We fly cargo and survey equipment to sites without roads, and battery aircraft don't stay up long enough.
We need a hybrid gas-electric hexacopter: a petrol generator on board feeds six electric rotors.

1. It lifts 20 kg of fuel and cargo together. The cargo hangs under the belly.
2. It flies for two hours with 10 kg of cargo.
3. The generator gives 6 kW lasting, on a 58 V supply.
4. If the engine stops in flight at full load, at least three minutes of powered flight remain for a landing.
5. It takes off and lands on a pad 3.2 m square. To limit noise, the rotors hover at about 3,000 r/min.
6. One person packs it down for the van without tools. Packed, it stands on its own feet within 1,400 x 1,400 mm of floor and 850 mm of height.
7. Two people carry it empty, so it weighs no more than 42 kg without fuel and cargo.
8. It takes a touchdown at 0.5 m/s with full load, again and again, without bending.
9. It works outdoors from -20 to 50 °C, and in showers.
10. The fuel containers come off with hand tools and without spilling.
11. The ground crew has a stop on the aircraft itself that shuts down rotors and engine, even if the flight computer has hung.
12. We need 50 a year. This is a premium product: mass and reliability come before cost, though we don't want to pay for large tools. Processes and suppliers are open.

## Design

**What the rotors must lift**

I budget 36 kg empty, so 56 kg at take-off. That is 549 N, or 92 N a rotor. A 34 inch propeller, 880 mm over its blades here, sweeps 0.61 m², and the ideal power for 92 N is about 0.72 kW, so 4.3 kW for six. At about 62 % from bus to air, hover takes 7 kW. The 6 kW generator alone hovers about 50 kg, and buffer packs supply the rest, down to a reserve for landing.

Flat out, each rotor gives 220 N. Six give 1,320 N, 2.4 times the full weight. Empty, that is 37 m/s², which I use for the generator and the batteries. For touchdown I take three times the standing load until a drop test gives a better figure.

**Rotor circle and pad**

The rotors stand on a 1,000 mm radius. Blade tips reach 440 mm from each shaft, so the span is 2,880 mm and neighbouring discs clear each other by 120 mm.

Propellers of 38 inches on 1,100 mm arms would also fit the pad, at 3,165 mm, and save a tenth of the power. But the longer arm must fold too, which takes legs 100 mm taller. The packed height of about 842 mm just fits, but uses up the slack, and arms and legs get heavier. I keep 34 inches.

**Which way the arms fold**

Arms that unplug need power connectors opened and closed in the field. Arms that fold level, at this hinge radius, run into each other: each is 584 mm long and the next hinge is 488 mm away. A hinge at 600 mm cures that, but then the latch holds the arm against motor torque and gusts. Arms that fold up put the latch in the thrust path, with 113 N m over about 62 mm, or 1.8 kN.

So they fold down, on a pin 32 mm below the tube's axis. Thrust presses the butt faces together, and the latch carries only the arm's weight. With the pin 613 mm above the ground, the folded arm's lamp clears the floor by 29 mm. A hinge inside 459 mm would touch.

The heavier arms, with radiators, weigh about 12 N m about the pin. Disc springs clamp the hinge and brake it with an estimated 8 N m. Over 90° that absorbs 12.6 J, about as much as the fall releases, so if a dropped arm slams in the test, they must clamp harder. Lifting one takes (12 + 8) / 0.512, or about 40 N at the rotor.

**From hub to motor**

Two 2 mm plates of 7075 sheet hold the arm roots, 56 mm apart. At full thrust each flange passes 220 N x 861 mm / 58 mm = 3.3 kN through two 5 mm dowels, or 83 MPa in shear.

The root is a hollow taper from a 60 x 56 mm box to a 40 mm round. A cavity 374 mm long can't be milled, so it is investment-cast in A356-T6 with 2 mm walls. Where the taper ends, 220 N x 622 mm gives about 58 MPa. Outboard of the hinge, a bought carbon tube, 40 x 36 mm, sees 45 MPa at the sleeve's end. All cross holes lie level, on the neutral axis for thrust.

**Direct drive**

Hover takes 1.17 kW a rotor. At 3,000 r/min that can't exceed 3.7 N m, and the frameless outrunner gives 4 N m lasting and 9 N m for seconds. A gearbox would add mass and noise for nothing. The shaft runs in two sealed 6001 bearings, preloaded by a wave spring. The controller lies in the motor's milled mount, whose finned cover stands in the downwash.

**Heat, fuel and cargo under one hub**

The bought generator hangs on four rubber dampers under the hub. Its radiators hang under the two side arms, 655 to 935 mm out and wholly below the rotor discs. Air passes there at about 8 m/s in hover, so I fit no fan, subject to the heat balance (see 3).

One central fuel can would take the cargo's place. Two flat 10 L cans stand outside instead, and a tee draws on both. A float valve shuts an empty can, so the pump doesn't suck air. Surplus fuel returns through a second tee.

Cargo hangs on two 18 x 2 mm cross tubes. At touchdown, with three times the weight of 20 kg, each carries 294 N over 342 mm, or 69 MPa. The legs are bent 20 x 2 mm tube in 6061, with side rails welded in.

**Processes for fifty a year**

- Plates, hangers, yokes and the battery tray are laser-cut and bent where needed.
- Hinges, mounts and sockets are milled; pins, posts and reducers are turned.
- Tank retainers and cable liners are printed in nylon powder.
- Apart from jigs, the root's wax die and the canopy's forming tool are the only special tools.

Generator, motor windings and magnet rings, controllers, blades, packs, cans and radiators are bought.

**Leads that cross a hinge**

Two power leads and a signal lead run inside each arm, 22 mm above the fold pin. A 90° fold needs 22 x π/2 = 35 mm of slack, which lies in snaking curves in the root. Coolant hoses sag freely under the side arms. The board in the hub splits the bus six ways with a 60 A slow fuse each; hover draws 20 A.

**Building and opening it**

Roots, splash guards and standoffs go on the lower plate, then the top plate closes the hub. Hinges, tubes and rotor units follow, then generator, landing gear, cans, packs, avionics and canopy. Propellers come near the end, and the loop plug that connects the supply comes last. For service, the 176 mm power board lifts out through a 180 mm hatch once the avionics plate is off.

**Check against the brief**

1. 20 kg lifted: met on thrust, but not for long. Hover at 56 kg drains the packs by 1 kW, and they last about half an hour. The cargo must be down sooner, within six to nine minutes at best, depending on the weighed mass (see 4), which is the price of a 6 kW generator.
2. Two hours with 10 kg: consumption is to be tested, and the reserve for a landing falls short. I fill only 7.5 kg of fuel, so that the packs drain less; consumption must then stay under 3.75 kg/h. At the mass of 7, take-off is at 54.8 kg, and the packs give about 0.4 kWh before burnt fuel brings hover down to 6 kW. That leaves about a minute without engine, so bigger packs, a stronger generator or less mass is needed.
3. 6 kW at 58 V: the bought set is rated for it, at 103 A. That it lasts at 50 °C isn't shown until the radiators' heat balance is worked out.
4. Three minutes without engine: not shown for cold or worn packs. On rated capacity and the estimated hover power, it takes a limit on flight at full load. Full packs hold 51.8 V x 12 Ah = 622 Wh, and 80 % of it at 7 kW lasts 4.3 minutes. But that hover drains them by 1 kW, so after about nine minutes less than three would remain. Bigger packs would cost payload. So the flight controller is set to have the aircraft down, at full load, while the packs still hold 7 kW x 3 min = 350 Wh above their last fifth. From full packs that allows (498 - 350) Wh / 1 kW, or about nine minutes. That reserve must follow the hover power measured at the weighed mass: at the 57.3 kg of 7, about 7.25 kW drains the packs by 1.25 kW and needs 362 Wh, which cuts the nine minutes to six and a half. The capacity at -20 °C and after wear must be measured too, and may call for heated or bigger packs.
5. Pad: met, 2,880 mm. Rotor speed: to be tested.
6. Packed size: met, about 1,265 mm at the widest and 742 mm high. Folding needs no tools. Friction alone holds the blades, so a rough drive needs foam holders, which aren't in the model yet.
7. Mass: met on the 36 kg budget. Adding up the pieces gives an estimated 37.3 kg, still under 42 kg, but it would put take-off at 57.3 kg. To be weighed.
8. Touchdown at 0.5 m/s: to be tested. I estimate that the legs yield above 0.7 m/s; stronger ones would cost payload. For repeated landings, softening and fatigue at the side rails' welds must be worked out first.
9. Temperature and showers: to be tested. The canopy leaves 8 mm beside each arm, so the board is varnished, all but its contacts, and guards close the hub.
10. Cans: met for tools, with one screw at each of two retainers. The self-sealing couplings are to be tested for drips.
11. Stop: missed in part. A button under the hub acts directly on all six motor controllers and the engine controller. But it sits inside the ring of propellers, out of safe reach while they turn. Then only the transmitter's switch is left. Through the flight controller alone it couldn't stop the rotors once that has hung, so a lead from the radio joins the button's stop line on the power board, and acts directly on the same seven controllers. Before release, a test must show that a lost signal doesn't trip it in flight. Every part of the aircraft lies within the circle of the blade tips, so will the buyer accept this radio stop while the rotors turn?
12. Cost: not costed. No large tools are needed.

design.py (build123d, millimetres) builds the pieces and their assembly, and ends with product, the parts list, where each made piece names the folder of its shop programs. Its other words: bodies: what moves as one, the first standing still; joins: how the copies of a body hold; joints: a tree, each at 0 in the pose drawn; stops: copies that meet at the end of a range; loops: pins that close a linkage; springs: their two ends; cables: drawn only; order: each copy with the way it comes from, and how far; show: about six seconds of the product at work; carries: the load of its use; yearly: how many are made in a year; spec: the ratings, loads, sizes and flows of such a product; drives: what moves each axis; tools: tool points with their payload; balances: it walks, flies, swims or balances; tolerances: datums, sizes and fits that matter, by piece. Part 1 of 4:

FILE: design.py
import functools
import math

from build123d import *

# Hybrid hexacopter: a 6 kW petrol generator feeds six rotors on arms that fold down. The radiator arms lie along x, the batteries face -y.

# Airframe
ARMS, ARM_STEP = 6, 60
ROTOR_R = 1000
ARM_Z = 645
FOLD_R = 488
TUBE_D, TUBE_BORE = 40, 36
SLIP = 0.1  # play of a tube in a clamp or socket
PRINT_PLAY = 0.3  # a side, round a printed piece
PITCH = {3: 0.5, 4: 0.7, 5: 0.8, 6: 1.0, 8: 1.25}
CORE = {3: 2.5, 4: 3.3, 5: 4.2, 6: 5.0, 8: 6.8}
CLEAR = {3: 3.4, 4: 4.5, 5: 5.5, 6: 6.6, 8: 9.0}
RIVET_D, RIVET_HOLE, RIVET_HEAD_D, RIVET_BULB_D = 4, 4.1, 8, 5.5  # ISO 16585, closed end

ROOT_R, ROOT_W, ROOT_H, ROOT_CORNER, ROOT_WALL = 108, 60, 56, 6, 2
ROOT_ROWS = [(122, ROOT_W, ROOT_H, ROOT_CORNER), (150, 58.6, 55, 7.5), (200, 51, 49, 13.5), (245, 43.6, 43.2, 19.5), (270, 42, 42, 20.8)]  # along, wide, high, corner
ROOT_NECK_BORE = 35.6
ROOT_FLANGE_L, ROOT_FLANGE_W, ROOT_FLANGE_T = 60, 84, 6
ROOT_BOLTS = [(x, y) for x in (10, 52) for y in (-36, 36)]
# At full thrust each flange passes 3.3 kN to its plate, through two dowels whose holes are reamed through both.
ROOT_PINS, ROOT_PIN_D, ROOT_PIN_L, ROOT_PIN_HOLE = [(31, y) for y in (-36, 36)], 5, 8, 4.98

PLATE_T = 2
DECK_Z, ROOF_Z = ARM_Z - ROOT_H / 2, ARM_Z + ROOT_H / 2
BELLY_Z = DECK_Z - PLATE_T
LOWER_INSET, TOP_INSET = 3, 8
HATCH_R = 90  # the power board lifts out through the hatch
HUB_WINDOW_Y, HUB_WINDOW_D = -106, 26
GUARD_R, GUARD_T, GUARD_PLAY, GUARD_TAB, GUARD_NOTCH_W, GUARD_NOTCH_H = 124, 2, 0.2, 12, 8, 5  # splash guards between the roots
STOP_AT, STOP_D, STOP_PITCH, STOP_THREAD, STOP_BEZEL, STOP_STEM, STOP_TRAVEL, STOP_NUT_H = (6, 176), 16, 1, 10, 3, 8, 3, 4  # under the hub's free end
STANDOFF_D, STANDOFF_THREAD = 8, 11
END_POSTS = [(x, y) for y in (-172, 172) for x in (-25, 25)]
END_BOLT_X, END_BOLT_Y = 25, 196
WALL_W, WALL_T, WALL_FOOT_Y, WALL_TOP_Z = 84, 2, 188, 678
CLINCH_HOLE = 4.2  # for an M3 self-clinching nut
BOARD_D, BOARD_T, BOARD_LIFT = 176, 2, 10
FEED_R, FEED_PITCH, SIGNAL_R, TERMINAL_X, TERMINAL_Y, TERMINAL_H = 63, 10.9, 74, 14, -28, 14  # XT90 sockets, signal plugs and terminals on the power board
SIGNAL_ANGLE, STOP_PLUG_ANGLE, FLIGHT_PLUG_ANGLE, ENGINE_PLUG_ANGLE, RADIO_PLUG_ANGLE = 17, 36, 97, 336, 216
TERMINAL_PINS, TERMINAL_PITCH, TERMINAL_HOLE = 7, 2.54, 1.5  # press-fit, in a square
SUPPLY_X, SUPPLY_YS = 31, (-11, 17)  # the plugs of the two 12 V converters
BOARD_HOLE_R, BOARD_HOLE_ACROSS, BOARD_PROP_X, BOARD_PROP_Y = 62, -19, 31, -22
SHELF_W, SHELF_L, SHELF_LIFT, SHELF_STUD = 130, 186, 10, 6
SHELF_HOLES = [(x, y) for x in (-50, 50) for y in (-86, 86)]
SHELF_Z = ROOF_Z + PLATE_T + SHELF_LIFT
WHIP_AT, WHIP_STUD = (-10, 152), 16

# Canopy
CANOPY_Z, CANOPY_WALL, CANOPY_DRAFT = 634, 2, 3
CANOPY_END, CANOPY_SLANT, CANOPY_SIDE, CANOPY_CHEEK = 212, 210, 160, 186
CHEEK_Y, CHEEK_FOOT_Y, CANOPY_CORNER, CANOPY_EDGE = 50, 70, 14, 5
CROWN_H, CROWN_R = 98, 900
SHOULDER_X, SHOULDER_DROP = 122, 7
SHIELD = [(0, -156), (88, -80), (72, 130), (0, 92), (-72, 130), (-88, -80)]
SHIELD_H, SHIELD_DRAFT = 10, 40
GILL_X, GILL_YS, GILL_L, GILL_W, GILL_DEPTH, GILL_ANGLE = 109, (-54, -20, 14), 28, 14, 2.5, 15
NOTCH_W, NOTCH_H = 76, 54
CANOPY_SCREW_H, CANOPY_SCREW_PITCH = 35, 34

# Arm hinge, from the plane where its halves butt
SLEEVE_L, SLEEVE_D, SLEEVE_STOP, HINGE_BORE = 68, 45, 6, 35
COLLAR_L, COLLAR_W, COLLAR_LOW, COLLAR_TOP, COLLAR_CORNER = 10, 50, -23, 25, 12
PINCH_FROM, PINCH_W, PINCH_LOW, PINCH_BLEND, PINCH_Z, PINCH_XS, PINCH_SEAT = 34, 16, -32, 8.5, -27, (43, 60), 8
SLIT_W, SLIT_SAW, SLIT_END, SLIT_Z = 1.5, 50, 40, -43.5
CROSS_X = 37
PIN_Z, PIN_D, KNUCKLE_R, FORK_W, TONGUE_W = -32, 8, 8, 32, 16
SIDE_PLAY, PIN_PLAY, RELIEF_R, CHEEK_BLEND = 0.1, 0.04, 4.5, 5.2
BUSH_D, BUSH_L, BUSH_FLANGE_D, BUSH_FLANGE_T, BUSH_PRESS, LATCH_PIN_PRESS = 10, 7.5, 15, 1, 0.03, 0.02
# Disc springs pull the fold pin's shoulder against the bushes with 3.1 kN. That brakes the arm with about 8 N m:
# folded, it stays put up to a tilt of 45 degrees; let fall, it has spent its swing when it reaches its heel.
PIN_BIG_D, PIN_FLATS, PIN_GRIP, PIN_THREAD = 11, 9, 3, 7.5
BRAKE_D, BRAKE_BORE, BRAKE_T, BRAKE_FITTED, BRAKE_SEAT_D, PIN_WASHER_T = 15, 8.2, 3.2, 6.7, 16, 2
HEEL_FROM, HEEL_L = 9, 14  # the heel bears between these distances from the pin
FOLD_RANGE, BORE_CHAMFER = 90, 1
LATCH_X, LATCH_Z, LATCH_W, LATCH_PIN_D, LATCH_RANGE = -8, 30, 10, 4, 22
EAR_L, EAR_W, EAR_TOP, PAD_L = 14, 18, 36, 25
LIP_L, LIP_TOP, HOOK_PLAY = 6, 32, 0.04
NOSE_Z, NOSE_R, NOSE_UNDERCUT, NOSE_RAMP = 29, 1, 12, 42  # mm, degrees
# At rest the arm hangs on the hook; thrust lifts it onto the butt face. That play lets the hook drop in, whatever the tolerances.
BUTT_PLAY, FOLD_LIFT = 0.15, 0.13  # mm, degrees
# The latch's tail starts to move at 6 N, and is down at 15.
SPRING_X, SPRING_D, SPRING_WIRE, SPRING_COILS, SPRING_SEAT, SPRING_FREE = -19.5, 7, 0.9, 5, 2, 15.7
TAIL_Z = 34
SPRING_Z = COLLAR_TOP - SPRING_SEAT
SPRING_L = TAIL_Z + SPRING_SEAT - SPRING_Z
ROOT_L = FOLD_R - SLEEVE_STOP - ROOT_R

# Outer arm and rotor unit, from where the rotor's axis crosses the tube's
TUBE_END = -78
TUBE_L = ROTOR_R + TUBE_END - FOLD_R - SLEEVE_STOP
NECK_D, NECK_BORE, NECK_END, PLUG_L, PLUG_BORE, CONE_L = 30, 25, 20, 36, 32, 13
SHANK_D, SHANK_BORE, PLUG_RIVET_X = 32, 27, -104  # the mount stops on the shank's shoulder
# An arm's cross holes all lie level, and are drilled in one jig: rivets and side screws set each rotor's axis upright.
NECK_SCREW_X, LAMP_SCREW_X, SIDE_SCREW_HOLE = -1, 38, 3.1
MOUNT_IN, MOUNT_OUT, MOUNT_W, MOUNT_LOW, MOUNT_TOP, MOUNT_CORNER = -98, 50, 54, 23.5, 44, 5
JAW_IN, JAW_W, JAW_ROUND = -30, 37, 10
KEEL_W, KEEL_LOW, KEEL_Z, KEEL_XS = 16, -31, -25, (-20, 7, 34)
KEEL_OUT = 42
SCALLOP_XS, SCALLOP_W, SCALLOP_L, SCALLOP_DEPTH = (-12, 26), 5, 14, 1.5
BAY_IN, BAY_OUT, BAY_W, BAY_FLOOR, BAY_CORNER = -95, 36, 48, 26, 4.5
RISER_X, RISER_L, RISER_W, LINER_T = 27, 18, 24, 1.2
BASE_SCREWS = [(x, y) for x in (-19, 19) for y in (-21, 21)]
COVER_SCREWS = [(x, y) for x in (-92, -56) for y in (-21.5, 21.5)]
BOSS_R, BASE_TAP, COVER_TAP = 5, 11, 7.5
COVER_T, COVER_OUT, FIN_OUT, FIN_H, FIN_T, FIN_PITCH, FINS = 2, -38, -60, 15, 1.5, 6.5, 6
BASE_D, BASE_T = 90, 3
COLUMN_D, COLUMN_STEP_D, COLUMN_LIP = 35, 40, 24
LEAD_HOLE_X, LEAD_HOLE_D = -28, 12
BEARING_BORE, BEARING_D, BEARING_W, BEARING_RING, BEARING_ZS = 12, 28, 8, 17.1, (49, 67.5)  # 6001-2RS C3
# The inner rings are pressed on and clamped. The upper outer ring lies against the lip in retaining compound; the lower one slides, and a wave spring preloads it.
BEARING_SEAT, SHAFT_D, BELL_SEAT = BEARING_D + 0.02, BEARING_BORE + 0.005, BEARING_BORE + 0.03  # the middles of G7 and k5
WAVE_D, WAVE_BORE, WAVE_H = 27.6, 23, 2
CIRCLIP_T, CIRCLIP_GROOVE_D, CIRCLIP_GROOVE_W = 1.2, 29.4, 1.3  # DIN 472, 28 mm bore
COLUMN_TOP = BEARING_ZS[1] + BEARING_W + 1.5
SPACER_L = BEARING_ZS[1] - BEARING_ZS[0] - BEARING_W
STATOR_D, STATOR_YOKE, STATOR_Z, STATOR_H, STATOR_SLOTS = 89, 65, 56, 15, 36
MOTOR_D, RING_BORE, RING_Z, RING_TOP, MAGNET_BORE, MAGNETS = 98, 94, 55, 74, 90, 42
BELL_BORE, BELL_RIM_TOP, BELL_CONE_TOP, BELL_TOP, BELL_WALL, BELL_HUB_D, BELL_SPIGOT = 91, 82.5, 85.5, 88, 2, 42, 2.5
BELL_STEP_R, BELL_STEP_Z, BELL_STEP = 40, 84, 1
PILOT_D, PILOT_H = 16, 2
VENTS, VENT_Z, VENT_H, VENT_CUTTER, VENT_AT = 16, 76, 3, 20, 54
SHAFT_TOP, SHAFT_HEAD_D, SHAFT_HEAD_H, SHAFT_THREAD = 85.5, 16, 2.5, 13
SQUARE_W, SQUARE_CORNER, SQUARE_Z, SQUARE_PLAY, SQUARE_GAP = 9, 2.1, 82.5, 0.1, 0.5  # keys the shaft to the bell, by which it is held
PROP_SCREWS = [(x, y) for x in (-11, 11) for y in (-11, 11)]  # 4 x M4 on the usual 31 mm propeller circle
BAR_W, BAR_T, BLOCK_L, BLOCK_CORNER, BLOCK_WINDOW = 30, 5, 43, 2, 7
PIVOT_R, PIVOT_D, PIVOT_HEAD_D, PIVOT_HEAD_H = 36, 8, 12, 2
PIVOT_FLATS, KEY_L, KEY_DEPTH, KEY_CORNER, KEY_PLAY = 10, 13, 1.5, 2.5, 0.1  # the pivot's head is keyed in the hub
EYE_R, EYE_T, SHIM_T, SHIM_D = 14, 8, 1, 24
# A disc spring presses each blade's eye with 365 N, for 1.3 N m of friction; a stack that is 0.2 off gives 0.8 to 1.5.
DISC_D, DISC_BORE, DISC_T, DISC_FITTED = 20, 8.2, 0.6, 0.9
BLOCK_H = DISC_FITTED + EYE_T + 2 * SHIM_T
BLADE_Z = BELL_TOP + BAR_T + DISC_FITTED + SHIM_T + EYE_T / 2
BLADE_ROWS = [(22, 13, 13, 7, 0), (46, 19, 29, 7.5, 11), (94, 27, 53, 7.5, 19), (165, 27, 45, 6, 13.5),
              (265, 21, 33, 4.2, 9), (360, 13, 23, 2.8, 6.5), (394, 7, 17, 2, 6), (404, 0, 11, 1.2, 6)]  # span, ahead, behind, thick, pitch angle
PROP_ANGLES = (91, -18, 26, 99, -32, 32)
LAMP_D, LAMP_L, LAMP_FLUTES = 46, 22, 8
LAMP_SPIGOT, LAMP_CUP_D, LAMP_CUP = 16, 20, 10

# Antennas and radiators on the side arms
RING_W, RING_OD, RING_PAD_W, RING_PAD_Z, RING_EAR_W, RING_EAR_Y, RING_SCREW_Y, RING_BLEND, RING_SLIT = 14, 45, 16, 28, 14, 32, 28, 3.2, 1.5
ANTENNA_R, ANTENNA_D, ANTENNA_TOP = 391, 22, 87
RADIATOR_IN, RADIATOR_OUT, RADIATOR_W, RADIATOR_TOP, RADIATOR_H, RADIATOR_PORT_Y = 655, 935, 130, -47, 34, 35
RADIATOR_SEAMS = (686, 904)
BARB_D = 9  # for 8/12 coolant hose
YOKE_RS, YOKE_T, YOKE_SCREW_Z = (698, 912), 3, -62

# Landing gear: at 56 kg it takes a touchdown of 0.7 m/s, and the flight controller lands at 0.5
LEG_D, LEG_WALL, LEG_BEND_R = 20, 2, 45
SOCKET_X, SOCKET_Y, SOCKET_W, SOCKET_CORNER, SOCKET_H, SOCKET_T, SOCKET_BOLT_Z, SOCKET_EAR = 72, 20, 27, 8, 38, 4, -24, 6
HIP_Z, KNEE, HEEL = 505, (282, 384, 112), (332, 308, 14)
PAD_D, PAD_LENGTH, PAD_Y = 28, 76, 218
RAIL_D, RAIL_X, RAIL_Z, RAIL_FLAT_Y = 18, 197, 241, 200
RAIL_VENT_D = 3  # lets the air out while the rail's ends are welded shut, and lies under a rail tee
CROSS_Y = 80
SADDLE_W, SADDLE_H, SADDLE_GAP, SADDLE_T, TEE_L, TEE_W, TEE_FLOOR, TEE_BOLT = 36, 40, 0.5, 12, 37, 24, 13, 26
SADDLE_SCREWS = [(y, z) for y in (-13, 13) for z in (-15, 15)]
SIN, COS = math.sin(math.radians(ARM_STEP)), math.cos(math.radians(ARM_STEP))
HIP = ((ROOT_R + SOCKET_X) * COS + SOCKET_Y * SIN, (ROOT_R + SOCKET_X) * SIN - SOCKET_Y * COS, HIP_Z)
HALF_LEG = [(*HIP[:2], BELLY_Z - SOCKET_T), HIP, KNEE, HEEL]
LEG_PATH = HALF_LEG + [(x, -y, z) for x, y, z in reversed(HALF_LEG)]
THIGH = (Vector(KNEE) - Vector(HIP)).normalized()
RAIL_END = tuple(Vector(HIP) + THIGH * ((RAIL_X - HIP[0]) / THIGH.X))
RAIL_PATH = [RAIL_END, (RAIL_X, RAIL_FLAT_Y, RAIL_Z), (RAIL_X, -RAIL_FLAT_Y, RAIL_Z), (RAIL_X, -RAIL_END[1], RAIL_END[2])]

# Fuel cans
TANK_X, TANK_W, TANK_EDGE, TANK_WALL = 270, 100, 13, 2.5
TANK_OUTLINE = [(-225, 125), (-196, 78), (-62, 78), (-40, 112), (58, 112), (76, 78), (158, 78), (180, 112), (180, 340), (138, 418), (-168, 418), (-225, 378)]
FILLER_AT, FILLER_ANGLE, OUTLET_Y, OUTLET_Z = (159, 379), 28.3, 146, 74
POST_Z, POST_D, POST_STUD, POST_THREAD = 256, 18, 14, 16
TOMMY_D, TOMMY_AT, CAN_SQUEEZE = 6, 70, 0.5
SENSOR_Y, SENSOR_Z, SENSOR_D, SENSOR_H, SENSOR_STUD = -10, 112, 28, 10, 12
RETURN_Y, COUPLING_DROP, COUPLING_L, CAGE_H = 26, 12, 34, 18
FUEL_TEE_X, FUEL_TEE_D, TEE_ARM, TIE_W, TIE_T = 90, 10, 24, 3.6, 1
FUEL_TEE_AT = (FUEL_TEE_X, CROSS_Y + (RAIL_D + FUEL_TEE_D) / 2, RAIL_Z)
RETURN_TEE_AT = (0, CROSS_Y - (RAIL_D + FUEL_TEE_D) / 2, RAIL_Z)  # midway between the cans, which get equal shares
OVAL_W, OVAL_H, BRACKET_T, RETAINER_T, RETAINER_FLOOR = 54, 116, 4, 30, 8
RETAINER_RIM, RETAINER_RIM_T = 9, 5
BRACKET_WINDOWS = [(-30, 13), (48, 32)]  # height over the rail, diameter
BRACKET_X = TANK_X - TANK_W / 2 - RAIL_X

# Generator set, from the middle of the crankshaft
ENGINE_Z, CRADLE_Z, CRADLE_T = 500, 48, 6
DAMPER_X, DAMPER_Y, DAMPER_D, DAMPER_H = 128, 80, 20, 20
CRADLE_SCREWS = [(82, -22), (82, 22)]
HANGER_T, HANGER_W, HANGER_Y, HANGER_HEAD_W, HANGER_SCREW_X, HANGER_SCREW_Y, HANGER_BOLTS = 3, 20, 102, 40, 15, 85, (-24, -46)
HANGER_H = BELLY_Z - (ENGINE_Z + CRADLE_Z - DAMPER_H - HANGER_T)
BORE, THROW, ROD_L, CYLINDER_Z, CRANK_ANGLE = 47.5, 17.5, 62, 8, 40  # 124 cm3
WRIST_X = THROW * math.cos(math.radians(CRANK_ANGLE)) + math.sqrt(ROD_L**2 - (THROW * math.sin(math.radians(CRANK_ANGLE))) ** 2)
THROTTLE_Y, SERVO_Z, HORN_L, HORN_X, THROTTLE_SWING = 92, -46, 14, 21, 35
RECTIFIER_IN, RECTIFIER_OUT, RECTIFIER_W, RECTIFIER_H, RECTIFIER_PORT_X, RECTIFIER_PORT_YS, BARB_L = -8, 72, 60, 34, 62, (16, -8), 16  # from the root's end

# Batteries
PACK_L, PACK_W, PACK_H, FLOOR_Z = 164, 71, 65, 436
TRAY_T, TRAY_W, TRAY_Y, TRAY_NECK_W, TRAY_LIP_Y, TRAY_SHOULDER_Z = 4, 168, -155, 72, -204, 582
FOAM_T = 4
PACK_Y = TRAY_Y - TRAY_T - FOAM_T - PACK_W / 2
STRAP_X, STRAP_W, STRAP_T = 66, 18, 1.5
TAB_W, TAB_L, END_PAD_L = 30, 24, 18  # the tray's padded end stops
PLUG_W, PLUG_H, PLUG_BODY_L, NOSE_W, NOSE_H, NOSE_L, POLE_PITCH, PACK_PLUG_Y = 42, 22, 24, 36, 16, 14, 19, -208  # two 12 mm contacts
MAIN_Z, MAIN_SHELL_L, MAIN_TAIL_L, MAIN_SCREW_X, MAIN_LUG_T = 588, 18, 20, 26, 4
CATCH_AT, CATCH_L, CATCH_H, CATCH_W, CATCH_T, CATCH_ROOT = 12, 4, 0.8, 10, 2, 28  # the loop plug's two catches, from the tray's face
BOX_Z, BOX_H, BOX_SCREW_X, BOX_LUG_T = 470, 56, 46, 7
FUSE_Z, FUSE_L, FUSE_T = 540, 102, 28

UP = (Align.CENTER, Align.CENTER, Align.MIN)
CUT = Mode.SUBTRACT
X, Y, Z = Vector(1, 0, 0), Vector(0, 1, 0), Vector(0, 0, 1)


def block(x0, x1, y0, y1, z0, z1, mode=Mode.ADD):
    with Locations(((x0 + x1) / 2, (y0 + y1) / 2, (z0 + z1) / 2)):
        Box(abs(x1 - x0), abs(y1 - y0), abs(z1 - z0), mode=mode)


def rod(at, way, d, length, mode=Mode.ADD):
    with Locations(Plane(at, z_dir=way)):
        Cylinder(d / 2, length, align=UP, mode=mode)


def hole(at, way, d, depth):
    rod(at, way, d, depth, CUT)


def tapped(at, way, size, depth):
    """A blind metric thread, drilled three pitches deeper."""
    hole(at, way, size, depth)
    hole(at, way, CORE[size], depth + 3 * PITCH[size])


def outline(points, corner=0, plane=Plane.XY):
    with BuildSketch(plane) as sketch:
        Polygon(*points, align=None)
        if corner:
            fillet(sketch.vertices(), corner)
    return sketch.sketch


def panel(u0, u1, v0, v1, corner, plane=Plane.XY):
    return outline([(u0, v0), (u1, v0), (u1, v1), (u0, v1)], corner, plane)


def turned(profile, mode=Mode.ADD):
    """Revolves (radius, z) about z."""
    revolve(outline(profile, plane=Plane.XZ), Axis.Z, mode=mode)


def near(shapes, *points):
    return [min(shapes, key=lambda s: (s.center() - Vector(p)).length) for p in points]


def strip(path, t):
    """The section, in y and z, of sheet that is bent along its middle line with an inside radius of one thickness."""
    line = [Vector(p) for p in path]
    ways = [(b - a).normalized() for a, b in zip(line, line[1:])]
    normals = [Z.cross(w) for w in [ways[0], *ways, ways[-1]]]
    shifts = [(a + b) * (t / 2 / (1 + a.dot(b))) for a, b in zip(normals, normals[1:])]
    with BuildSketch(Plane.YZ) as sketch:
        Polygon(*[p - s for p, s in zip(line, shifts)], *[p + s for p, s in zip(line[::-1], shifts[::-1])], align=None)
        for p, s, a, b in zip(line[1:], shifts[1:], ways, ways[1:]):
            inward = s if a.cross(b).Z > 0 else -s
            fillet(near(sketch.vertices(), p + inward), t)
            fillet(near(sketch.vertices(), p - inward), 2 * t)
    return sketch.sketch


def bent_tube(path, d, wall):
    line = [Vector(p) for p in path]
    with BuildLine() as spine:
        start = line[0]
        for a, b, c in zip(line, line[1:], line[2:]):
            into, out = (b - a).normalized(), (c - b).normalized()
            lead = LEG_BEND_R * math.tan(math.radians(into.get_angle(out)) / 2)
            Line(start, b - into * lead)
            TangentArc(b - into * lead, start := b + out * lead, tangent=into)
        Line(start, line[-1])
    with BuildSketch(Plane(line[0], z_dir=line[1] - line[0])) as ring:
        Circle(d / 2)
        Circle(d / 2 - wall, mode=CUT)
    sweep(ring.sketch, spine.wire())


def on_arm(k, r, across):
    return tuple(Vector(r, across).rotate(Axis.Z, ARM_STEP * k))[:2]


def polar(r, angle):
    return tuple(Vector(r, 0).rotate(Axis.Z, angle))[:2]


# Hub and canopy

BOARD_HOLES = [on_arm(k, BOARD_HOLE_R, BOARD_HOLE_ACROSS) for k in range(ARMS)] + [(s * BOARD_PROP_X, BOARD_PROP_Y) for s in (-1, 1)]
ROOT_DOWELS = [on_arm(k, ROOT_R + x, y) for k in range(ARMS) for x, y in ROOT_PINS]
ROOT_HOLES = [on_arm(k, ROOT_R + x, y) for k in range(ARMS) for x, y in ROOT_BOLTS]
HANGER_POSTS = [(sx * DAMPER_X + dx, sy * HANGER_SCREW_Y) for sy in (1, -1) for sx in (1, -1) for dx in (-HANGER_SCREW_X, HANGER_SCREW_X)]
POSTS = HANGER_POSTS + END_POSTS
END_BOLTS = [(x, y) for y in (-END_BOLT_Y, END_BOLT_Y) for x in (-END_BOLT_X, END_BOLT_X)]
LEAN = math.tan(math.radians(CANOPY_DRAFT))


def hub_plan(inset):
    quarter = [(CANOPY_CHEEK, CHEEK_Y), (CANOPY_SIDE, CHEEK_FOOT_Y), (CANOPY_SIDE, (CANOPY_SLANT - CANOPY_SIDE * COS) / SIN),
        ((CANOPY_SLANT - CANOPY_END * SIN) / COS, CANOPY_END)]
    half = quarter + [(-x, y) for x, y in reversed(quarter)]
    with BuildSketch() as sketch:
        Polygon(*half, *[(-x, -y) for x, y in half], align=None)
        fillet(sketch.vertices(), CANOPY_CORNER)
        if inset:
            offset(amount=-inset)
    return sketch.sketch


def hub_plate(inset):
    """What both plates share: the holes of roots and standoffs, and the slots for the splash guards' tabs."""
    extrude(hub_plan(inset), PLATE_T)
    with Locations(*ROOT_HOLES, *POSTS):
        Hole(CLEAR[4] / 2)
    with Locations(*ROOT_DOWELS):
        Hole(ROOT_PIN_HOLE / 2)
    with PolarLocations(GUARD_R + GUARD_T / 2, ARMS, ARM_STEP / 2):
        Box(GUARD_T + 2 * GUARD_PLAY, GUARD_TAB + 2 * GUARD_PLAY, PLATE_T, align=UP, mode=CUT)


def make_lower_plate():
    with BuildPart() as part:
        hub_plate(LOWER_INSET)
        with Locations(*END_BOLTS):
            Hole(CLEAR[4] / 2)
        with Locations(*BOARD_HOLES):
            Hole(CLEAR[3] / 2)
        with Locations((0, HUB_WINDOW_Y)):
            Hole(HUB_WINDOW_D / 2)
        with Locations(WHIP_AT):
            Hole(CLEAR[6] / 2)
        with Locations(STOP_AT):
            Hole(STOP_D / 2 + SLIP)
    return part.part


def make_top_plate():
    with BuildPart() as part:
        hub_plate(TOP_INSET)
        with Locations(*SHELF_HOLES):
            Hole(CLEAR[3] / 2)
        Hole(HATCH_R)
    return part.part


def make_splash_guard():
    """Closes the gap between two roots. The upper notch passes leads, the lower one drains."""
    slant = math.radians(ARM_STEP / 2)
    web, flange = ((GUARD_R * math.sin(slant) - w / 2) / math.cos(slant) - GUARD_PLAY for w in (ROOT_W, ROOT_FLANGE_W))
    top, step = ROOT_H / 2 - GUARD_PLAY, ROOT_H / 2 - ROOT_FLANGE_T - GUARD_PLAY
    quarter = [(web, step - 3), (web - 3, step), (flange, step), (flange, top)]
    half = quarter + [(-x, y) for x, y in reversed(quarter)]
    with BuildPart() as part:
        with BuildSketch():
            Polygon(*half, *[(-x, -y) for x, y in half], align=None)
            Rectangle(GUARD_TAB, ROOT_H + 2 * PLATE_T)
            with Locations(*[(s * (GUARD_TAB + GUARD_NOTCH_W) / 2, s * top) for s in (-1, 1)]):
                Rectangle(GUARD_NOTCH_W, 2 * GUARD_NOTCH_H, mode=CUT)
        extrude(amount=GUARD_T)
    return part.part


def make_stop_button():
    with BuildPart() as part:
        turned([(0, 26), (7, 26), (7, STOP_THREAD), (STOP_D / 2, STOP_THREAD), (STOP_D / 2, 0), (10, 0), (10, -STOP_BEZEL), (0, -STOP_BEZEL)])
        hole((0, 0, -STOP_BEZEL), Z, STOP_STEM + SLIP, 14)
    return part.part


def make_stop_knob():
    rim = -STOP_BEZEL - STOP_TRAVEL
    with BuildPart() as part:
        turned([(0, 6), (STOP_STEM / 2, 6), (STOP_STEM / 2, rim), (12, rim), (12, rim - 6), (9, rim - 9), (0, rim - 10)])
    return part.part


def make_stop_nut():
    with BuildPart() as part:
        with BuildSketch():
            RegularPolygon(19 / 2, 6, major_radius=False)
        extrude(amount=STOP_NUT_H)
        Hole(STOP_D / 2)
    return part.part


def make_avionics_plate():
    with BuildPart() as part:
        extrude(panel(-SHELF_W / 2, SHELF_W / 2, -SHELF_L / 2, SHELF_L / 2, 8), PLATE_T)
        with Locations(*SHELF_HOLES):
            Hole(CLEAR[3] / 2)
        with BuildSketch():
            with Locations((0, -62), (0, 62)):
                SlotOverall(80, 14)
        extrude(amount=PLATE_T, mode=CUT)
    return part.part


def make_standoff():
    with BuildPart() as part:
        Cylinder(STANDOFF_D / 2, ROOT_H, align=UP)
        chamfer(part.edges().filter_by(GeomType.CIRCLE), 0.3)
        tapped((0, 0, 0), Z, 4, STANDOFF_THREAD)
        tapped((0, 0, ROOT_H), -Z, 4, STANDOFF_THREAD)
    return part.part


def skirt_y(z, depth):
    """Where the canopy's end face lies at a height, depth under its skin."""
    return CANOPY_END - (z - CANOPY_Z) * LEAN - depth * math.hypot(1, LEAN)


SKIRT_NORMAL = Vector(0, 1, LEAN).normalized()
SKIRT_SCREWS = [Vector(x * CANOPY_SCREW_PITCH, skirt_y(CANOPY_Z + CANOPY_SCREW_H, 0), CANOPY_Z + CANOPY_SCREW_H) for x in (-1, 0, 1)]
WALL_PATH = [(WALL_FOOT_Y, WALL_T / 2), *[(skirt_y(z, CANOPY_WALL + WALL_T / 2), z - DECK_Z) for z in (DECK_Z + WALL_T / 2, WALL_TOP_Z)]]


def make_end_wall():
    with BuildPart() as part:
        extrude(strip(WALL_PATH, WALL_T), WALL_W / 2, both=True)
        for x in (-END_BOLT_X, END_BOLT_X):
            hole((x, END_BOLT_Y, 0), Z, CLEAR[4], WALL_T)
        for at in SKIRT_SCREWS:
            hole(at - Z * DECK_Z, -SKIRT_NORMAL, CLINCH_HOLE, CANOPY_WALL + WALL_T + 1)
    return part.part


def crown(lift):
    """The sphere that the canopy's top follows, lifted along its normal."""
    return Pos(0, 0, CROWN_H - CROWN_R) * Rot(90, 0, 0) * Solid.make_sphere(CROWN_R + lift)


def drafted(sketch, z, height, draft):
    return Solid.extrude_taper(Pos(0, 0, z) * sketch.face(), (0, 0, height), draft, flip_inner=False)


def dome(depth, drop):
    with BuildPart() as part:
        add(drafted(hub_plan(depth * math.hypot(1, LEAN)), 0, CROWN_H + SHIELD_H, CANOPY_DRAFT) & crown(-depth - drop))
        fillet(part.faces().sort_by(Axis.Z)[-1].edges(), CANOPY_EDGE - depth)
    return part.part


def shield(depth):
    slope, foot = math.radians(SHIELD_DRAFT), CROWN_H - 18
    with BuildPart() as part:
        plans = []
        for z in (foot, CROWN_H + SHIELD_H + 1):
            with BuildSketch(Plane.XY.offset(z), mode=Mode.PRIVATE) as plan:
                Polygon(*SHIELD, align=None)
                offset(amount=(CROWN_H - 6 - z) * math.tan(slope) - depth / math.cos(slope), kind=Kind.INTERSECTION)
            plans.append(plan.sketch)
        loft(plans, ruled=True)
        add(crown(SHIELD_H - depth), mode=Mode.INTERSECT)
    return part.part


@functools.cache
def canopy_body(depth):
    """The canopy as a solid from its rim up, depth under its skin."""
    reach, top = SHOULDER_X + CROWN_H - depth * math.sqrt(2), CROWN_H + SHIELD_H
    with BuildPart() as part:
        add(dome(depth, 0))
        extrude(outline([(-reach, 0), (reach, 0), (reach - top, top), (top - reach, top)], plane=Plane.XZ), CANOPY_END + 10, both=True, mode=Mode.INTERSECT)
        add(dome(depth, SHOULDER_DROP))
        for side in (-1, 1):
            for y in GILL_YS:
                height = CROWN_H - CROWN_R + math.sqrt(CROWN_R**2 - GILL_X**2 - y**2)
                scoop = Pos(side * GILL_X, y, height - GILL_DEPTH + GILL_W / 2) * Rot(0, side * 7, 0) * Rot(0, 0, side * GILL_ANGLE)
                add(scoop * capsule(GILL_L - GILL_W / 2, GILL_W / 2 + depth), mode=CUT)
        add(shield(depth))
    return part.part


def capsule(length, r):
    with BuildPart() as part:
        with BuildSketch():
            SlotCenterToCenter(length, 2 * r)
            split(bisect_by=Plane.XZ)
        revolve(axis=Axis.X)
    return part.part


def make_canopy():
    with BuildPart() as part:
        add(canopy_body(0))
        add(canopy_body(CANOPY_WALL), mode=CUT)
        with PolarLocations(CANOPY_CHEEK, ARMS):
            Box(70, NOTCH_W, NOTCH_H, align=UP, mode=CUT)
        for at, way in CANOPY_HOLES:
            hole(at - way, way, CLEAR[3], CANOPY_WALL + 2)
    return part.part


CANOPY_HOLES = [((at - Z * CANOPY_Z).rotate(Axis.Z, turn), -SKIRT_NORMAL.rotate(Axis.Z, turn)) for turn, screws in ((180, SKIRT_SCREWS), (0, SKIRT_SCREWS[1:2]))
    for at in screws]


def make_power_board():
    with BuildPart() as part:
        Cylinder(BOARD_D / 2, BOARD_T, align=UP)
        with Locations(*BOARD_HOLES):
            Hole(3.2 / 2)
        with Locations((-TERMINAL_X, TERMINAL_Y), (TERMINAL_X, TERMINAL_Y)), GridLocations(TERMINAL_PITCH, TERMINAL_PITCH, TERMINAL_PINS, TERMINAL_PINS):
            Hole(TERMINAL_HOLE / 2)
    return part.part


# Arms


def root_section(x, w, h, corner):
    return panel(-w / 2, w / 2, -h / 2, h / 2, corner, Plane.YZ.offset(x))


@functools.cache
def root_room(past=0):
    rows = [(x, w - 2 * ROOT_WALL, h - 2 * ROOT_WALL, r - ROOT_WALL) for x, w, h, r in ROOT_ROWS]
    with BuildPart() as part:
        loft([root_section(*row) for row in rows])
        extrude(root_section(*rows[0]), rows[0][0] + past, -X)
        rod((rows[-1][0] - 1, 0, 0), X, ROOT_NECK_BORE, ROOT_L - rows[-1][0] + 1 + past)
    return part.part


@functools.cache
def root_body(neck_d=TUBE_D):
    with BuildPart() as part:
        loft([root_section(*row) for row in ROOT_ROWS])
        extrude(root_section(*ROOT_ROWS[0]), ROOT_ROWS[0][0], -X)
        extrude(root_section(*ROOT_ROWS[-1]), 3, X)
        rod((ROOT_ROWS[-1][0] + 3, 0, 0), X, neck_d, ROOT_L - ROOT_ROWS[-1][0] - 3)
        for z in (-ROOT_H / 2, ROOT_H / 2 - ROOT_FLANGE_T):
            block(0, ROOT_FLANGE_L, -ROOT_FLANGE_W / 2, ROOT_FLANGE_W / 2, z, z + ROOT_FLANGE_T)
        with BuildSketch(Plane.YZ) as blends:
            corners = [(sy * ROOT_W / 2, sz * (ROOT_H / 2 - ROOT_FLANGE_T)) for sy in (-1, 1) for sz in (-1, 1)]
            for y, z in corners:
                with Locations((y + math.copysign(0.5, y), z - math.copysign(0.5, z))):
                    Rectangle(3, 3)
                with Locations((y + math.copysign(2, y), z - math.copysign(2, z))):
                    Circle(2, mode=CUT)
        extrude(amount=ROOT_FLANGE_L)
    return part.part


ROOT_CROSS_X = FOLD_R - CROSS_X - ROOT_R


def make_arm_root():
    with BuildPart() as part:
        add(root_body())
        add(root_room(1), mode=CUT)
        chamfer(part.edges().group_by(Axis.X)[-1].sort_by(SortBy.RADIUS)[-1], 0.5)
        with Locations(*ROOT_BOLTS):
            Hole(4 / 2)
        with Locations(*ROOT_PINS):
            Hole(ROOT_PIN_HOLE / 2)
        hole((ROOT_CROSS_X, -TUBE_D, 0), Y, RIVET_HOLE, 2 * TUBE_D)
    return part.part


def sleeve(side):
    """What both hinge halves share: collar, tube seat and slit clamp. side: -1 toward the hub."""
    with BuildSketch(Plane.YZ) as section:
        Circle(SLEEVE_D / 2)
        with Locations((0, PINCH_LOW / 2)):
            Rectangle(PINCH_W, -PINCH_LOW)
        fillet(near(section.vertices(), *[(s * PINCH_W / 2, -SLEEVE_D / 2) for s in (-1, 1)]), PINCH_BLEND)
    extrude(section.sketch, SLEEVE_L, X * side)
    block(0, side * (COLLAR_L + RELIEF_R * (side > 0)), -COLLAR_W, COLLAR_W, 2 * PINCH_LOW, COLLAR_LOW, CUT)
    extrude(panel(*sorted((side * COLLAR_L, side * PINCH_FROM)), 2 * PINCH_LOW, COLLAR_LOW, RELIEF_R, Plane.XZ), COLLAR_W, both=True, mode=CUT)
    extrude(panel(-COLLAR_W / 2, COLLAR_W / 2, COLLAR_LOW, COLLAR_TOP, COLLAR_CORNER, Plane.YZ), COLLAR_L, X * side)


def sleeve_holes(side):
    hole((side * SLEEVE_STOP, 0, 0), X * side, TUBE_D + SLIP, SLEEVE_L)
    hole((0, 0, 0), X * side, HINGE_BORE, SLEEVE_L)
    with Locations(Plane((0, 0, 0), z_dir=X * side)):  # the leads bend over this edge when the arm hangs down
        Cone(HINGE_BORE / 2 + BORE_CHAMFER, HINGE_BORE / 2, BORE_CHAMFER, align=UP, mode=CUT)
    with BuildSketch(Plane.XZ) as slit:
        with Locations((side * (SLIT_END + SLEEVE_L / 2), SLIT_Z)):
            SlotCenterToCenter(SLEEVE_L, SLIT_SAW)
    extrude(slit.sketch, SLIT_W / 2, both=True, mode=CUT)
    for x in PINCH_XS:
        hole((side * x, PINCH_SEAT, PINCH_Z), Y, 8, COLLAR_W)
        hole((side * x, 0, PINCH_Z), Y, CLEAR[4], COLLAR_W)
        hole((side * x, 0, PINCH_Z), -Y, 4, COLLAR_W)
    hole((side * CROSS_X, -COLLAR_W, 0), Y, RIVET_HOLE, 2 * COLLAR_W)


def knuckle(side, heel):
    """The lug round the fold pin. heel: the corner that meets the other collar when the arm hangs down."""
    reach = COLLAR_LOW - PIN_Z
    with BuildSketch(Plane.XZ) as sketch:
        with Locations((0, PIN_Z)):
            Circle(KNUCKLE_R)
        Polygon((0, PIN_Z), (-side * 3, PIN_Z + KNUCKLE_R), (0, PIN_Z + KNUCKLE_R), (0, COLLAR_LOW + COLLAR_CORNER),
            (side * COLLAR_L, COLLAR_LOW + COLLAR_CORNER), (side * COLLAR_L, PIN_Z), align=None)
        tangent = 2 * math.atan(3 / KNUCKLE_R)
        Polygon((0, PIN_Z), (-side * 3, PIN_Z + KNUCKLE_R), (-side * KNUCKLE_R * math.sin(tangent), PIN_Z + KNUCKLE_R * math.cos(tangent)), align=None)
        low = HEEL_L if heel else KNUCKLE_R
        Polygon((0, PIN_Z), (side * COLLAR_L, PIN_Z), (side * COLLAR_L, PIN_Z - 4), (0 if heel else side * (COLLAR_L - 4), PIN_Z - low),
            *([(-reach, PIN_Z - low), (-reach, PIN_Z - HEEL_FROM), (-KNUCKLE_R, PIN_Z)] if heel else [(0, PIN_Z - low)]), align=None)
        if heel:
            with Locations((COLLAR_L + RELIEF_R / 2, COLLAR_LOW - RELIEF_R / 2)):
                Rectangle(RELIEF_R, RELIEF_R)
            with Locations((COLLAR_L + RELIEF_R, COLLAR_LOW - RELIEF_R)):
                Circle(RELIEF_R, mode=CUT)
    return sketch.sketch


# The bushes' flanges are drawn against one cheek; the pin's shoulder stands out of the other.
SHOULDER_Y = TONGUE_W / 2 + BUSH_FLANGE_T
FORK_GAP = (-SHOULDER_Y, SHOULDER_Y + 2 * SIDE_PLAY)


def make_inner_hinge():
    with BuildPart() as part:
        sleeve(-1)
        extrude(knuckle(-1, False), FORK_W / 2, both=True)
        with BuildSketch(Plane.YZ) as cheeks:
            add(panel(-COLLAR_W / 2, COLLAR_W / 2, COLLAR_LOW, COLLAR_TOP, COLLAR_CORNER))
            with Locations((0, PIN_Z / 2)):
                Rectangle(FORK_W, -PIN_Z)
            fillet(near(cheeks.vertices(), (-FORK_W / 2, COLLAR_LOW), (FORK_W / 2, COLLAR_LOW)), CHEEK_BLEND)
        extrude(amount=-COLLAR_L)
        block(-COLLAR_L - RELIEF_R, KNUCKLE_R, *FORK_GAP, 2 * PIN_Z, COLLAR_LOW, CUT)
        top = Vector(COLLAR_W / 2 - COLLAR_CORNER, COLLAR_TOP)
        foot = (top.normalized() * (SLEEVE_D / 2 - 0.1)).rotate(Axis.Z, -math.degrees(math.acos((SLEEVE_D / 2 - 0.1) / top.length)))
        extrude(outline([(foot.X, foot.Y), (top.X, top.Y), (-top.X, top.Y), (-foot.X, foot.Y)], plane=Plane.YZ), -PAD_L)
        with BuildSketch(Plane.XZ) as ears:
            with Locations((-EAR_L / 2, EAR_TOP / 2)):
                Rectangle(EAR_L, EAR_TOP)
            fillet(ears.vertices().group_by(Axis.Y)[-1], 4)
        extrude(amount=EAR_W / 2, both=True)
        block(-PAD_L, 0, -LATCH_W / 2 - SIDE_PLAY, LATCH_W / 2 + SIDE_PLAY, COLLAR_TOP, EAR_TOP, CUT)
        with BuildSketch(Plane.YZ):  # the butt face, round the fork
            Rectangle(2 * COLLAR_W, 2 * EAR_TOP)
            add(panel(-FORK_W / 2, FORK_W / 2, 2 * PIN_Z, PIN_Z + KNUCKLE_R, 0), mode=CUT)
        extrude(amount=-BUTT_PLAY, mode=CUT)
        sleeve_holes(-1)
        hole((0, 0, PIN_Z), -Y, PIN_D, FORK_W)
        hole((0, 0, PIN_Z), Y, PIN_BIG_D, FORK_W)
        hole((0, -FORK_W / 2, PIN_Z), -Y, BRAKE_SEAT_D, FORK_W)
        hole((LATCH_X, -EAR_W, LATCH_Z), Y, LATCH_PIN_D - LATCH_PIN_PRESS, 2 * EAR_W)
        hole((SPRING_X, 0, COLLAR_TOP), -Z, SPRING_D + 0.5, SPRING_SEAT)
    return part.part


def make_outer_hinge():
    with BuildPart() as part:
        sleeve(1)
        extrude(knuckle(1, True), TONGUE_W / 2, both=True)
        block(0, LIP_L, -EAR_W / 2, EAR_W / 2, 0, LIP_TOP)
        sleeve_holes(1)
        hole((0, -FORK_W, PIN_Z), Y, BUSH_D, 2 * FORK_W)
    return part.part


PIN_L, PIN_BIG_L = SHOULDER_Y + FORK_W / 2 + BRAKE_FITTED, FORK_W / 2 - SHOULDER_Y + PIN_GRIP


def flats(across, low, high):
    for side in (-1, 1):
        block(-across, across, side * across / 2, side * across, low, high, CUT)


def make_fold_pin():
    """Its screw seats on its end, which sets the disc springs' length; a spanner holds it by the flats."""
    r, big = (PIN_D - PIN_PLAY) / 2, (PIN_BIG_D - PIN_PLAY) / 2
    with BuildPart() as part:
        turned([(0, -PIN_BIG_L), (big, -PIN_BIG_L), (big, 0), (r, 0), (r, PIN_L - 0.4), (r - 0.4, PIN_L), (0, PIN_L)])
        flats(PIN_FLATS, -PIN_BIG_L, PIN_GRIP - PIN_BIG_L)
        tapped((0, 0, PIN_L), -Z, 5, PIN_THREAD)
    return part.part


def make_fold_bush():
    r, bore = (BUSH_D + BUSH_PRESS) / 2, PIN_D / 2 + 0.01
    with BuildPart() as part:
        turned([(bore, 0), (BUSH_FLANGE_D / 2, 0), (BUSH_FLANGE_D / 2, BUSH_FLANGE_T), (r, BUSH_FLANGE_T), (r, BUSH_L), (bore, BUSH_L)])
    return part.part


def make_fold_spring():
    """Two nested sets of four discs, bore to bore, as fitted."""
    inner, outer, middle = BRAKE_BORE / 2, BRAKE_D / 2, BRAKE_FITTED / 2
    with BuildPart() as part:
        turned([(outer, 0), (outer, BRAKE_T), (inner + 0.5, middle), (outer, BRAKE_FITTED - BRAKE_T), (outer, BRAKE_FITTED), (inner, middle + BRAKE_T),
            (inner, middle - BRAKE_T)])
    return part.part


def make_latch():
    """A rocker: its toe rests on the collar, its heel stops it when the tail is pressed.
    The hook is undercut, and its nose has to pass over the pivot's level: the arm's weight draws a half-open hook in."""
    drop, roof, nose = LATCH_Z - COLLAR_TOP, LIP_TOP + 1.6, Vector(LIP_L + HOOK_PLAY + NOSE_R, NOSE_Z)
    heel = Vector(-6, -drop).rotate(Axis.Z, -LATCH_RANGE) + Vector(LATCH_X, LATCH_Z)
    face, ramp = Y.rotate(Axis.Z, -NOSE_UNDERCUT), X.rotate(Axis.Z, NOSE_RAMP)
    inside, outside = nose + Z.cross(face) * NOSE_R, nose - Z.cross(ramp) * NOSE_R
    hook = [tuple(p)[:2] for p in (inside + face * ((roof - inside.Y) / face.Y), inside, outside, outside + ramp * 10)]
    points = [(-1.5, COLLAR_TOP), (-1.5, roof), *hook, (11, 38), (-17, 39.5), (-34, 47), (-35.5, 44),
        (-24, TAIL_Z), (-15.4, TAIL_Z), (heel.X, heel.Y), (LATCH_X - 1, COLLAR_TOP + 0.3), (-4, COLLAR_TOP + 0.3), (-3, COLLAR_TOP)]
    with BuildPart() as part:
        with BuildSketch(Plane.XZ) as side:
            Polygon(*points, align=None)
            fillet(near(side.vertices(), points[1], points[2]), 1.6)
            fillet(near(side.vertices(), points[5], points[8], points[9]), 1.2)
            fillet(near(side.vertices(), points[7]), 10)
            fillet(near(side.vertices(), points[11]), 1.6)
            with Locations(nose):
                Circle(NOSE_R)
        extrude(amount=LATCH_W / 2, both=True)
        hole((LATCH_X, -LATCH_W, LATCH_Z), Y, LATCH_PIN_D + 0.05, 2 * LATCH_W)
        hole((SPRING_X, 0, TAIL_Z - 2), Z, SPRING_D + 0.5, SPRING_SEAT + 2)
    return part.part


def make_sleeve(outside, bore, length):
    with BuildPart() as part:
        Cylinder(outside / 2, length, align=UP)
        Hole(bore / 2)
    return part.part


def make_friction_washer():
    return make_sleeve(SHIM_D, PIVOT_D + 0.3, SHIM_T)


def make_latch_spring():
    # The room of the coil at its fitted length
    return make_sleeve(SPRING_D, SPRING_D - 2 * SPRING_WIRE, SPRING_L)


def make_arm_tube():
    with BuildPart() as part:
        rod((0, 0, 0), X, TUBE_D, TUBE_L)
        hole((0, 0, 0), X, TUBE_BORE, TUBE_L)
        for x in (CROSS_X - SLEEVE_STOP, TUBE_L + PLUG_RIVET_X - TUBE_END):
            hole((x, -TUBE_D, 0), Y, RIVET_HOLE, 2 * TUBE_D)
    return part.part


NECK_L, SHANK_L = NECK_END - TUBE_END, JAW_IN - TUBE_END
REDUCER_NECK = [(NECK_D / 2 - 0.5, NECK_L), (NECK_D / 2, NECK_L - 0.5), (NECK_D / 2, SHANK_L), (SHANK_D / 2, SHANK_L), (SHANK_D / 2, CONE_L), (TUBE_D / 2, 3)]
REDUCER_PLUG = [(TUBE_D / 2, 0), ((TUBE_BORE - SLIP) / 2, 0), ((TUBE_BORE - SLIP) / 2, 0.5 - PLUG_L), ((TUBE_BORE - SLIP) / 2 - 0.5, -PLUG_L)]
REDUCER_INSIDE = [(PLUG_BORE / 2, -PLUG_L), (PLUG_BORE / 2, 3), (SHANK_BORE / 2, 9), (SHANK_BORE / 2, SHANK_L - 8), (NECK_BORE / 2, SHANK_L - 4)]


def make_reducer():
    with BuildPart() as part:
        turned(REDUCER_NECK + REDUCER_PLUG + REDUCER_INSIDE + [(NECK_BORE / 2, NECK_L)])
        hole((-TUBE_D, 0, PLUG_RIVET_X - TUBE_END), X, RIVET_HOLE, 2 * TUBE_D)
        hole((-TUBE_D, 0, NECK_SCREW_X - TUBE_END), X, 3, 2 * TUBE_D)
    return part.part


def make_ring_clamp():
    with BuildPart() as part:
        with BuildSketch(Plane.YZ) as section:
            Circle(RING_OD / 2)
            with Locations((0, RING_PAD_Z / 2)):
                Rectangle(RING_PAD_W, RING_PAD_Z)
            with Locations((RING_EAR_Y / 2, 0)):
                Rectangle(RING_EAR_Y, RING_EAR_W)
            fillet(near(section.vertices(), *[p for s in (-1, 1) for p in ((s * RING_PAD_W / 2, RING_OD / 2), (RING_OD / 2, s * RING_EAR_W / 2))]), RING_BLEND)
            Circle((TUBE_D + SLIP) / 2, mode=CUT)
        extrude(amount=RING_W / 2, both=True)
        block(-RING_W, RING_W, 0, RING_EAR_Y, -RING_SLIT / 2, RING_SLIT / 2, CUT)
        hole((0, RING_SCREW_Y, 0), Z, CLEAR[3], RING_EAR_W)
        hole((0, RING_SCREW_Y, 0), -Z, 3, RING_EAR_W)
        hole((0, 0, 0), Z, 5, RING_PAD_Z)
    return part.part


YOKE_PATH = [(s * (RADIATOR_W + YOKE_T) / 2, z) for s, z in ((-1, YOKE_SCREW_Z - 8), (-1, -RING_PAD_Z - YOKE_T / 2), (1, -RING_PAD_Z - YOKE_T / 2),
    (1, YOKE_SCREW_Z - 8))]


def make_radiator_yoke():
    with BuildPart() as part:
        extrude(strip(YOKE_PATH, YOKE_T), RING_W / 2, both=True)
        hole((0, 0, -RING_PAD_Z), -Z, CLEAR[5], YOKE_T)
        hole((0, -RADIATOR_W, YOKE_SCREW_Z), Y, CLEAR[4], 2 * RADIATOR_W)
    return part.part

# Rotor units


def controller_bay():
    with BuildSketch(Plane.XY.offset(BAY_FLOOR)) as sketch:
        with Locations(((BAY_IN + BAY_OUT) / 2, 0)):
            Rectangle(BAY_OUT - BAY_IN, BAY_W)
        for x, y in BASE_SCREWS + COVER_SCREWS:
            with Locations((x, y + math.copysign(5, y))):
                SlotCenterToCenter(10, 2 * BOSS_R, rotation=90, mode=CUT)
        offset(amount=-BAY_CORNER)
        offset(amount=BAY_CORNER)
    return sketch.sketch


def make_motor_mount():
    with BuildPart() as part:
        extrude(panel(MOUNT_IN, MOUNT_OUT, -MOUNT_W / 2, MOUNT_W / 2, MOUNT_CORNER, Plane.XY.offset(MOUNT_LOW)), MOUNT_TOP - MOUNT_LOW)
        block(JAW_IN, MOUNT_OUT, -JAW_W / 2, JAW_W / 2, -JAW_W / 2, MOUNT_LOW)
        fillet(part.edges().filter_by(Axis.X).group_by(Axis.Z)[0], JAW_ROUND)
        block(JAW_IN, KEEL_OUT, -KEEL_W / 2, KEEL_W / 2, KEEL_LOW, 0)
        hole((JAW_IN, 0, 0), X, NECK_D + SLIP, MOUNT_OUT - JAW_IN)
        block(JAW_IN, MOUNT_OUT, -SLIT_W / 2, SLIT_W / 2, KEEL_LOW, 0, CUT)
        extrude(controller_bay(), MOUNT_TOP - BAY_FLOOR, mode=CUT)
        extrude(panel(RISER_X - RISER_L / 2, RISER_X + RISER_L / 2, -RISER_W / 2, RISER_W / 2, BAY_CORNER), BAY_FLOOR, mode=CUT)
        for x in KEEL_XS:
            hole((x, 0, KEEL_Z), Y, CLEAR[4], KEEL_W)
            hole((x, 0, KEEL_Z), -Y, 4, KEEL_W)
        for x in (NECK_SCREW_X, LAMP_SCREW_X):
            hole((x, -JAW_W, 0), Y, SIDE_SCREW_HOLE, 2 * JAW_W)
        for side in (-1, 1):
            with BuildSketch(Plane.XZ.offset(side * JAW_W / 2)):
                with Locations(*[(x, 0) for x in SCALLOP_XS]):
                    SlotOverall(SCALLOP_L, SCALLOP_W, rotation=90)
            extrude(amount=SCALLOP_DEPTH, both=True, mode=CUT)
        for x, y in BASE_SCREWS:
            tapped((x, y, MOUNT_TOP), -Z, 4, BASE_TAP)
        for x, y in COVER_SCREWS:
            tapped((x, y, MOUNT_TOP), -Z, 3, COVER_TAP)
    return part.part


def make_controller_cover():
    with BuildPart() as part:
        with BuildSketch() as plan:
            with Locations(((MOUNT_IN + COVER_OUT) / 2, 0)):
                Rectangle(COVER_OUT - MOUNT_IN, MOUNT_W)
            fillet(plan.vertices().group_by(Axis.X)[0], MOUNT_CORNER)
            Circle(BASE_D / 2 + 0.3, mode=CUT)
        extrude(amount=COVER_T)
        with BuildSketch(Plane.XY.offset(COVER_T)):
            with Locations(((MOUNT_IN + FIN_OUT) / 2, 0)), GridLocations(0, FIN_PITCH, 1, FINS):
                Rectangle(FIN_OUT - MOUNT_IN, FIN_T)
        extrude(amount=FIN_H - COVER_T)
        with Locations(*COVER_SCREWS):
            Hole(CLEAR[3] / 2)
    return part.part


WAVE_Z = BEARING_ZS[0] - WAVE_H
BASE_OUTSIDE = [(COLUMN_D / 2 - 0.5, COLUMN_TOP), (COLUMN_D / 2, COLUMN_TOP - 0.5), (COLUMN_D / 2, STATOR_Z), (COLUMN_STEP_D / 2, STATOR_Z),
    (COLUMN_STEP_D / 2, MOUNT_TOP + BASE_T), (BASE_D / 2, MOUNT_TOP + BASE_T), (BASE_D / 2, MOUNT_TOP)]
BASE_INSIDE = [(BEARING_D / 2 + 0.5, MOUNT_TOP), (BEARING_SEAT / 2, MOUNT_TOP + 0.5), (BEARING_SEAT / 2, BEARING_ZS[1] + BEARING_W),
    (COLUMN_LIP / 2, BEARING_ZS[1] + BEARING_W), (COLUMN_LIP / 2, COLUMN_TOP)]


def make_motor_base():
    with BuildPart() as part:
        turned(BASE_OUTSIDE + BASE_INSIDE)
        hole((0, 0, WAVE_Z), -Z, CIRCLIP_GROOVE_D, CIRCLIP_GROOVE_W)
        with Locations(*BASE_SCREWS):
            Hole(CLEAR[4] / 2)
        with Locations((LEAD_HOLE_X, 0)):
            Hole(LEAD_HOLE_D / 2)
    return part.part


BELL_NOSE_Z = BEARING_ZS[1] + BEARING_W
BELL_HUB_Z = COLUMN_TOP + 1.5
BELL_OUTSIDE = [(PILOT_D / 2 - 0.4, BELL_TOP + PILOT_H), (PILOT_D / 2, BELL_TOP + PILOT_H - 0.4), (PILOT_D / 2, BELL_TOP), (BELL_HUB_D / 2, BELL_TOP),
    (BELL_HUB_D / 2 + 2.5, BELL_CONE_TOP), (BELL_STEP_R, BELL_STEP_Z), (BELL_STEP_R + BELL_STEP, BELL_STEP_Z - BELL_STEP), (MOTOR_D / 2 - 1, BELL_RIM_TOP),
    (MOTOR_D / 2, BELL_RIM_TOP - 1)]
BELL_SKIRT = [(MOTOR_D / 2, RING_TOP), ((RING_BORE - SLIP) / 2, RING_TOP), ((RING_BORE - SLIP) / 2, RING_TOP - BELL_SPIGOT)]
BELL_ROOF_Z = BELL_RIM_TOP - BELL_WALL
BELL_INSIDE = [(BELL_BORE / 2, RING_TOP - BELL_SPIGOT), (BELL_BORE / 2, BELL_ROOF_Z), (BELL_HUB_D / 2, BELL_ROOF_Z), (BELL_HUB_D / 2, BELL_HUB_Z),
    (SHAFT_HEAD_D / 2, BELL_HUB_Z), (SHAFT_HEAD_D / 2, BELL_NOSE_Z)]


def square(play, corner):
    half = (SQUARE_W + play) / 2
    return panel(-half, half, -half, half, corner, Plane.XY.offset(SQUARE_Z))


def make_motor_bell():
    with BuildPart() as part:
        turned(BELL_OUTSIDE + BELL_SKIRT + BELL_INSIDE + [(0, BELL_NOSE_Z), (0, BELL_TOP + PILOT_H)])
        hole((0, 0, BELL_NOSE_Z), Z, BELL_SEAT, SQUARE_Z + SQUARE_GAP - BELL_NOSE_Z)
        extrude(square(SQUARE_PLAY, SQUARE_CORNER - SQUARE_PLAY), SHAFT_TOP + SQUARE_GAP - SQUARE_Z, mode=CUT)
        Hole(CLEAR[6] / 2)
        with Locations(*PROP_SCREWS):
            Hole(4 / 2)
        with Locations((0, 0, VENT_Z)), PolarLocations(VENT_AT, VENTS):
            Cylinder(VENT_CUTTER / 2, VENT_H, align=UP, mode=CUT)
    return part.part


SHAFT_OUTSIDE = [(SHAFT_D / 2 - 0.4, SQUARE_Z), (SHAFT_D / 2, SQUARE_Z - 0.4), (SHAFT_D / 2, BEARING_ZS[0]), (SHAFT_HEAD_D / 2, BEARING_ZS[0]),
    (SHAFT_HEAD_D / 2, BEARING_ZS[0] - SHAFT_HEAD_H)]


def make_rotor_shaft():
    with BuildPart() as part:
        turned(SHAFT_OUTSIDE + [(0, BEARING_ZS[0] - SHAFT_HEAD_H), (0, SQUARE_Z)])
        extrude(square(0, SQUARE_CORNER), SHAFT_TOP - SQUARE_Z)
        tapped((0, 0, SHAFT_TOP), -Z, 6, SHAFT_THREAD)
    return part.part


INNER_SPACER = (16, 12.2)  # outside, bore


def make_inner_spacer():
    return make_sleeve(*INNER_SPACER, SPACER_L)


def make_bearing_spring():
    # The room of the wave at its fitted height
    return make_sleeve(WAVE_D, WAVE_BORE, WAVE_H)


def propeller_bar():
    with BuildSketch() as plan:
        SlotCenterToCenter(2 * PIVOT_R, BAR_W)
    extrude(plan.sketch, BAR_T)


def propeller_holes(middle):
    Hole(middle / 2)
    with Locations(*PROP_SCREWS):
        Hole(CLEAR[4] / 2)
    with Locations((-PIVOT_R, 0), (PIVOT_R, 0)):
        Hole(PIVOT_D / 2)


def make_propeller_hub():
    with BuildPart() as part:
        propeller_bar()
        extrude(panel(-BLOCK_L / 2, BLOCK_L / 2, -BAR_W / 2, BAR_W / 2, BLOCK_CORNER), BAR_T + BLOCK_H)
        propeller_holes(PILOT_D + 0.05)
        with BuildSketch():
            with Locations((-PIVOT_R, 0), (PIVOT_R, 0)):
                RectangleRounded(KEY_L, PIVOT_FLATS + KEY_PLAY, KEY_CORNER)
        extrude(amount=KEY_DEPTH, mode=CUT)
        hole((0, -BAR_W, BAR_T + BLOCK_H / 2), Y, BLOCK_WINDOW, 2 * BAR_W)
    return part.part


def make_propeller_bar():
    with BuildPart() as part:
        propeller_bar()
        propeller_holes(12)
    return part.part


# It stands a little proud of the bar, so that its screw is tightened on it and leaves the friction to the disc spring.
PIVOT_L, PIVOT_THREAD = 2 * BAR_T + BLOCK_H - KEY_DEPTH + 0.05, 10
PIVOT_OUTSIDE = [((PIVOT_D - PIN_PLAY) / 2 - 0.4, PIVOT_L), ((PIVOT_D - PIN_PLAY) / 2, PIVOT_L - 0.4), ((PIVOT_D - PIN_PLAY) / 2, 0), (PIVOT_HEAD_D / 2, 0),
    (PIVOT_HEAD_D / 2, -PIVOT_HEAD_H)]
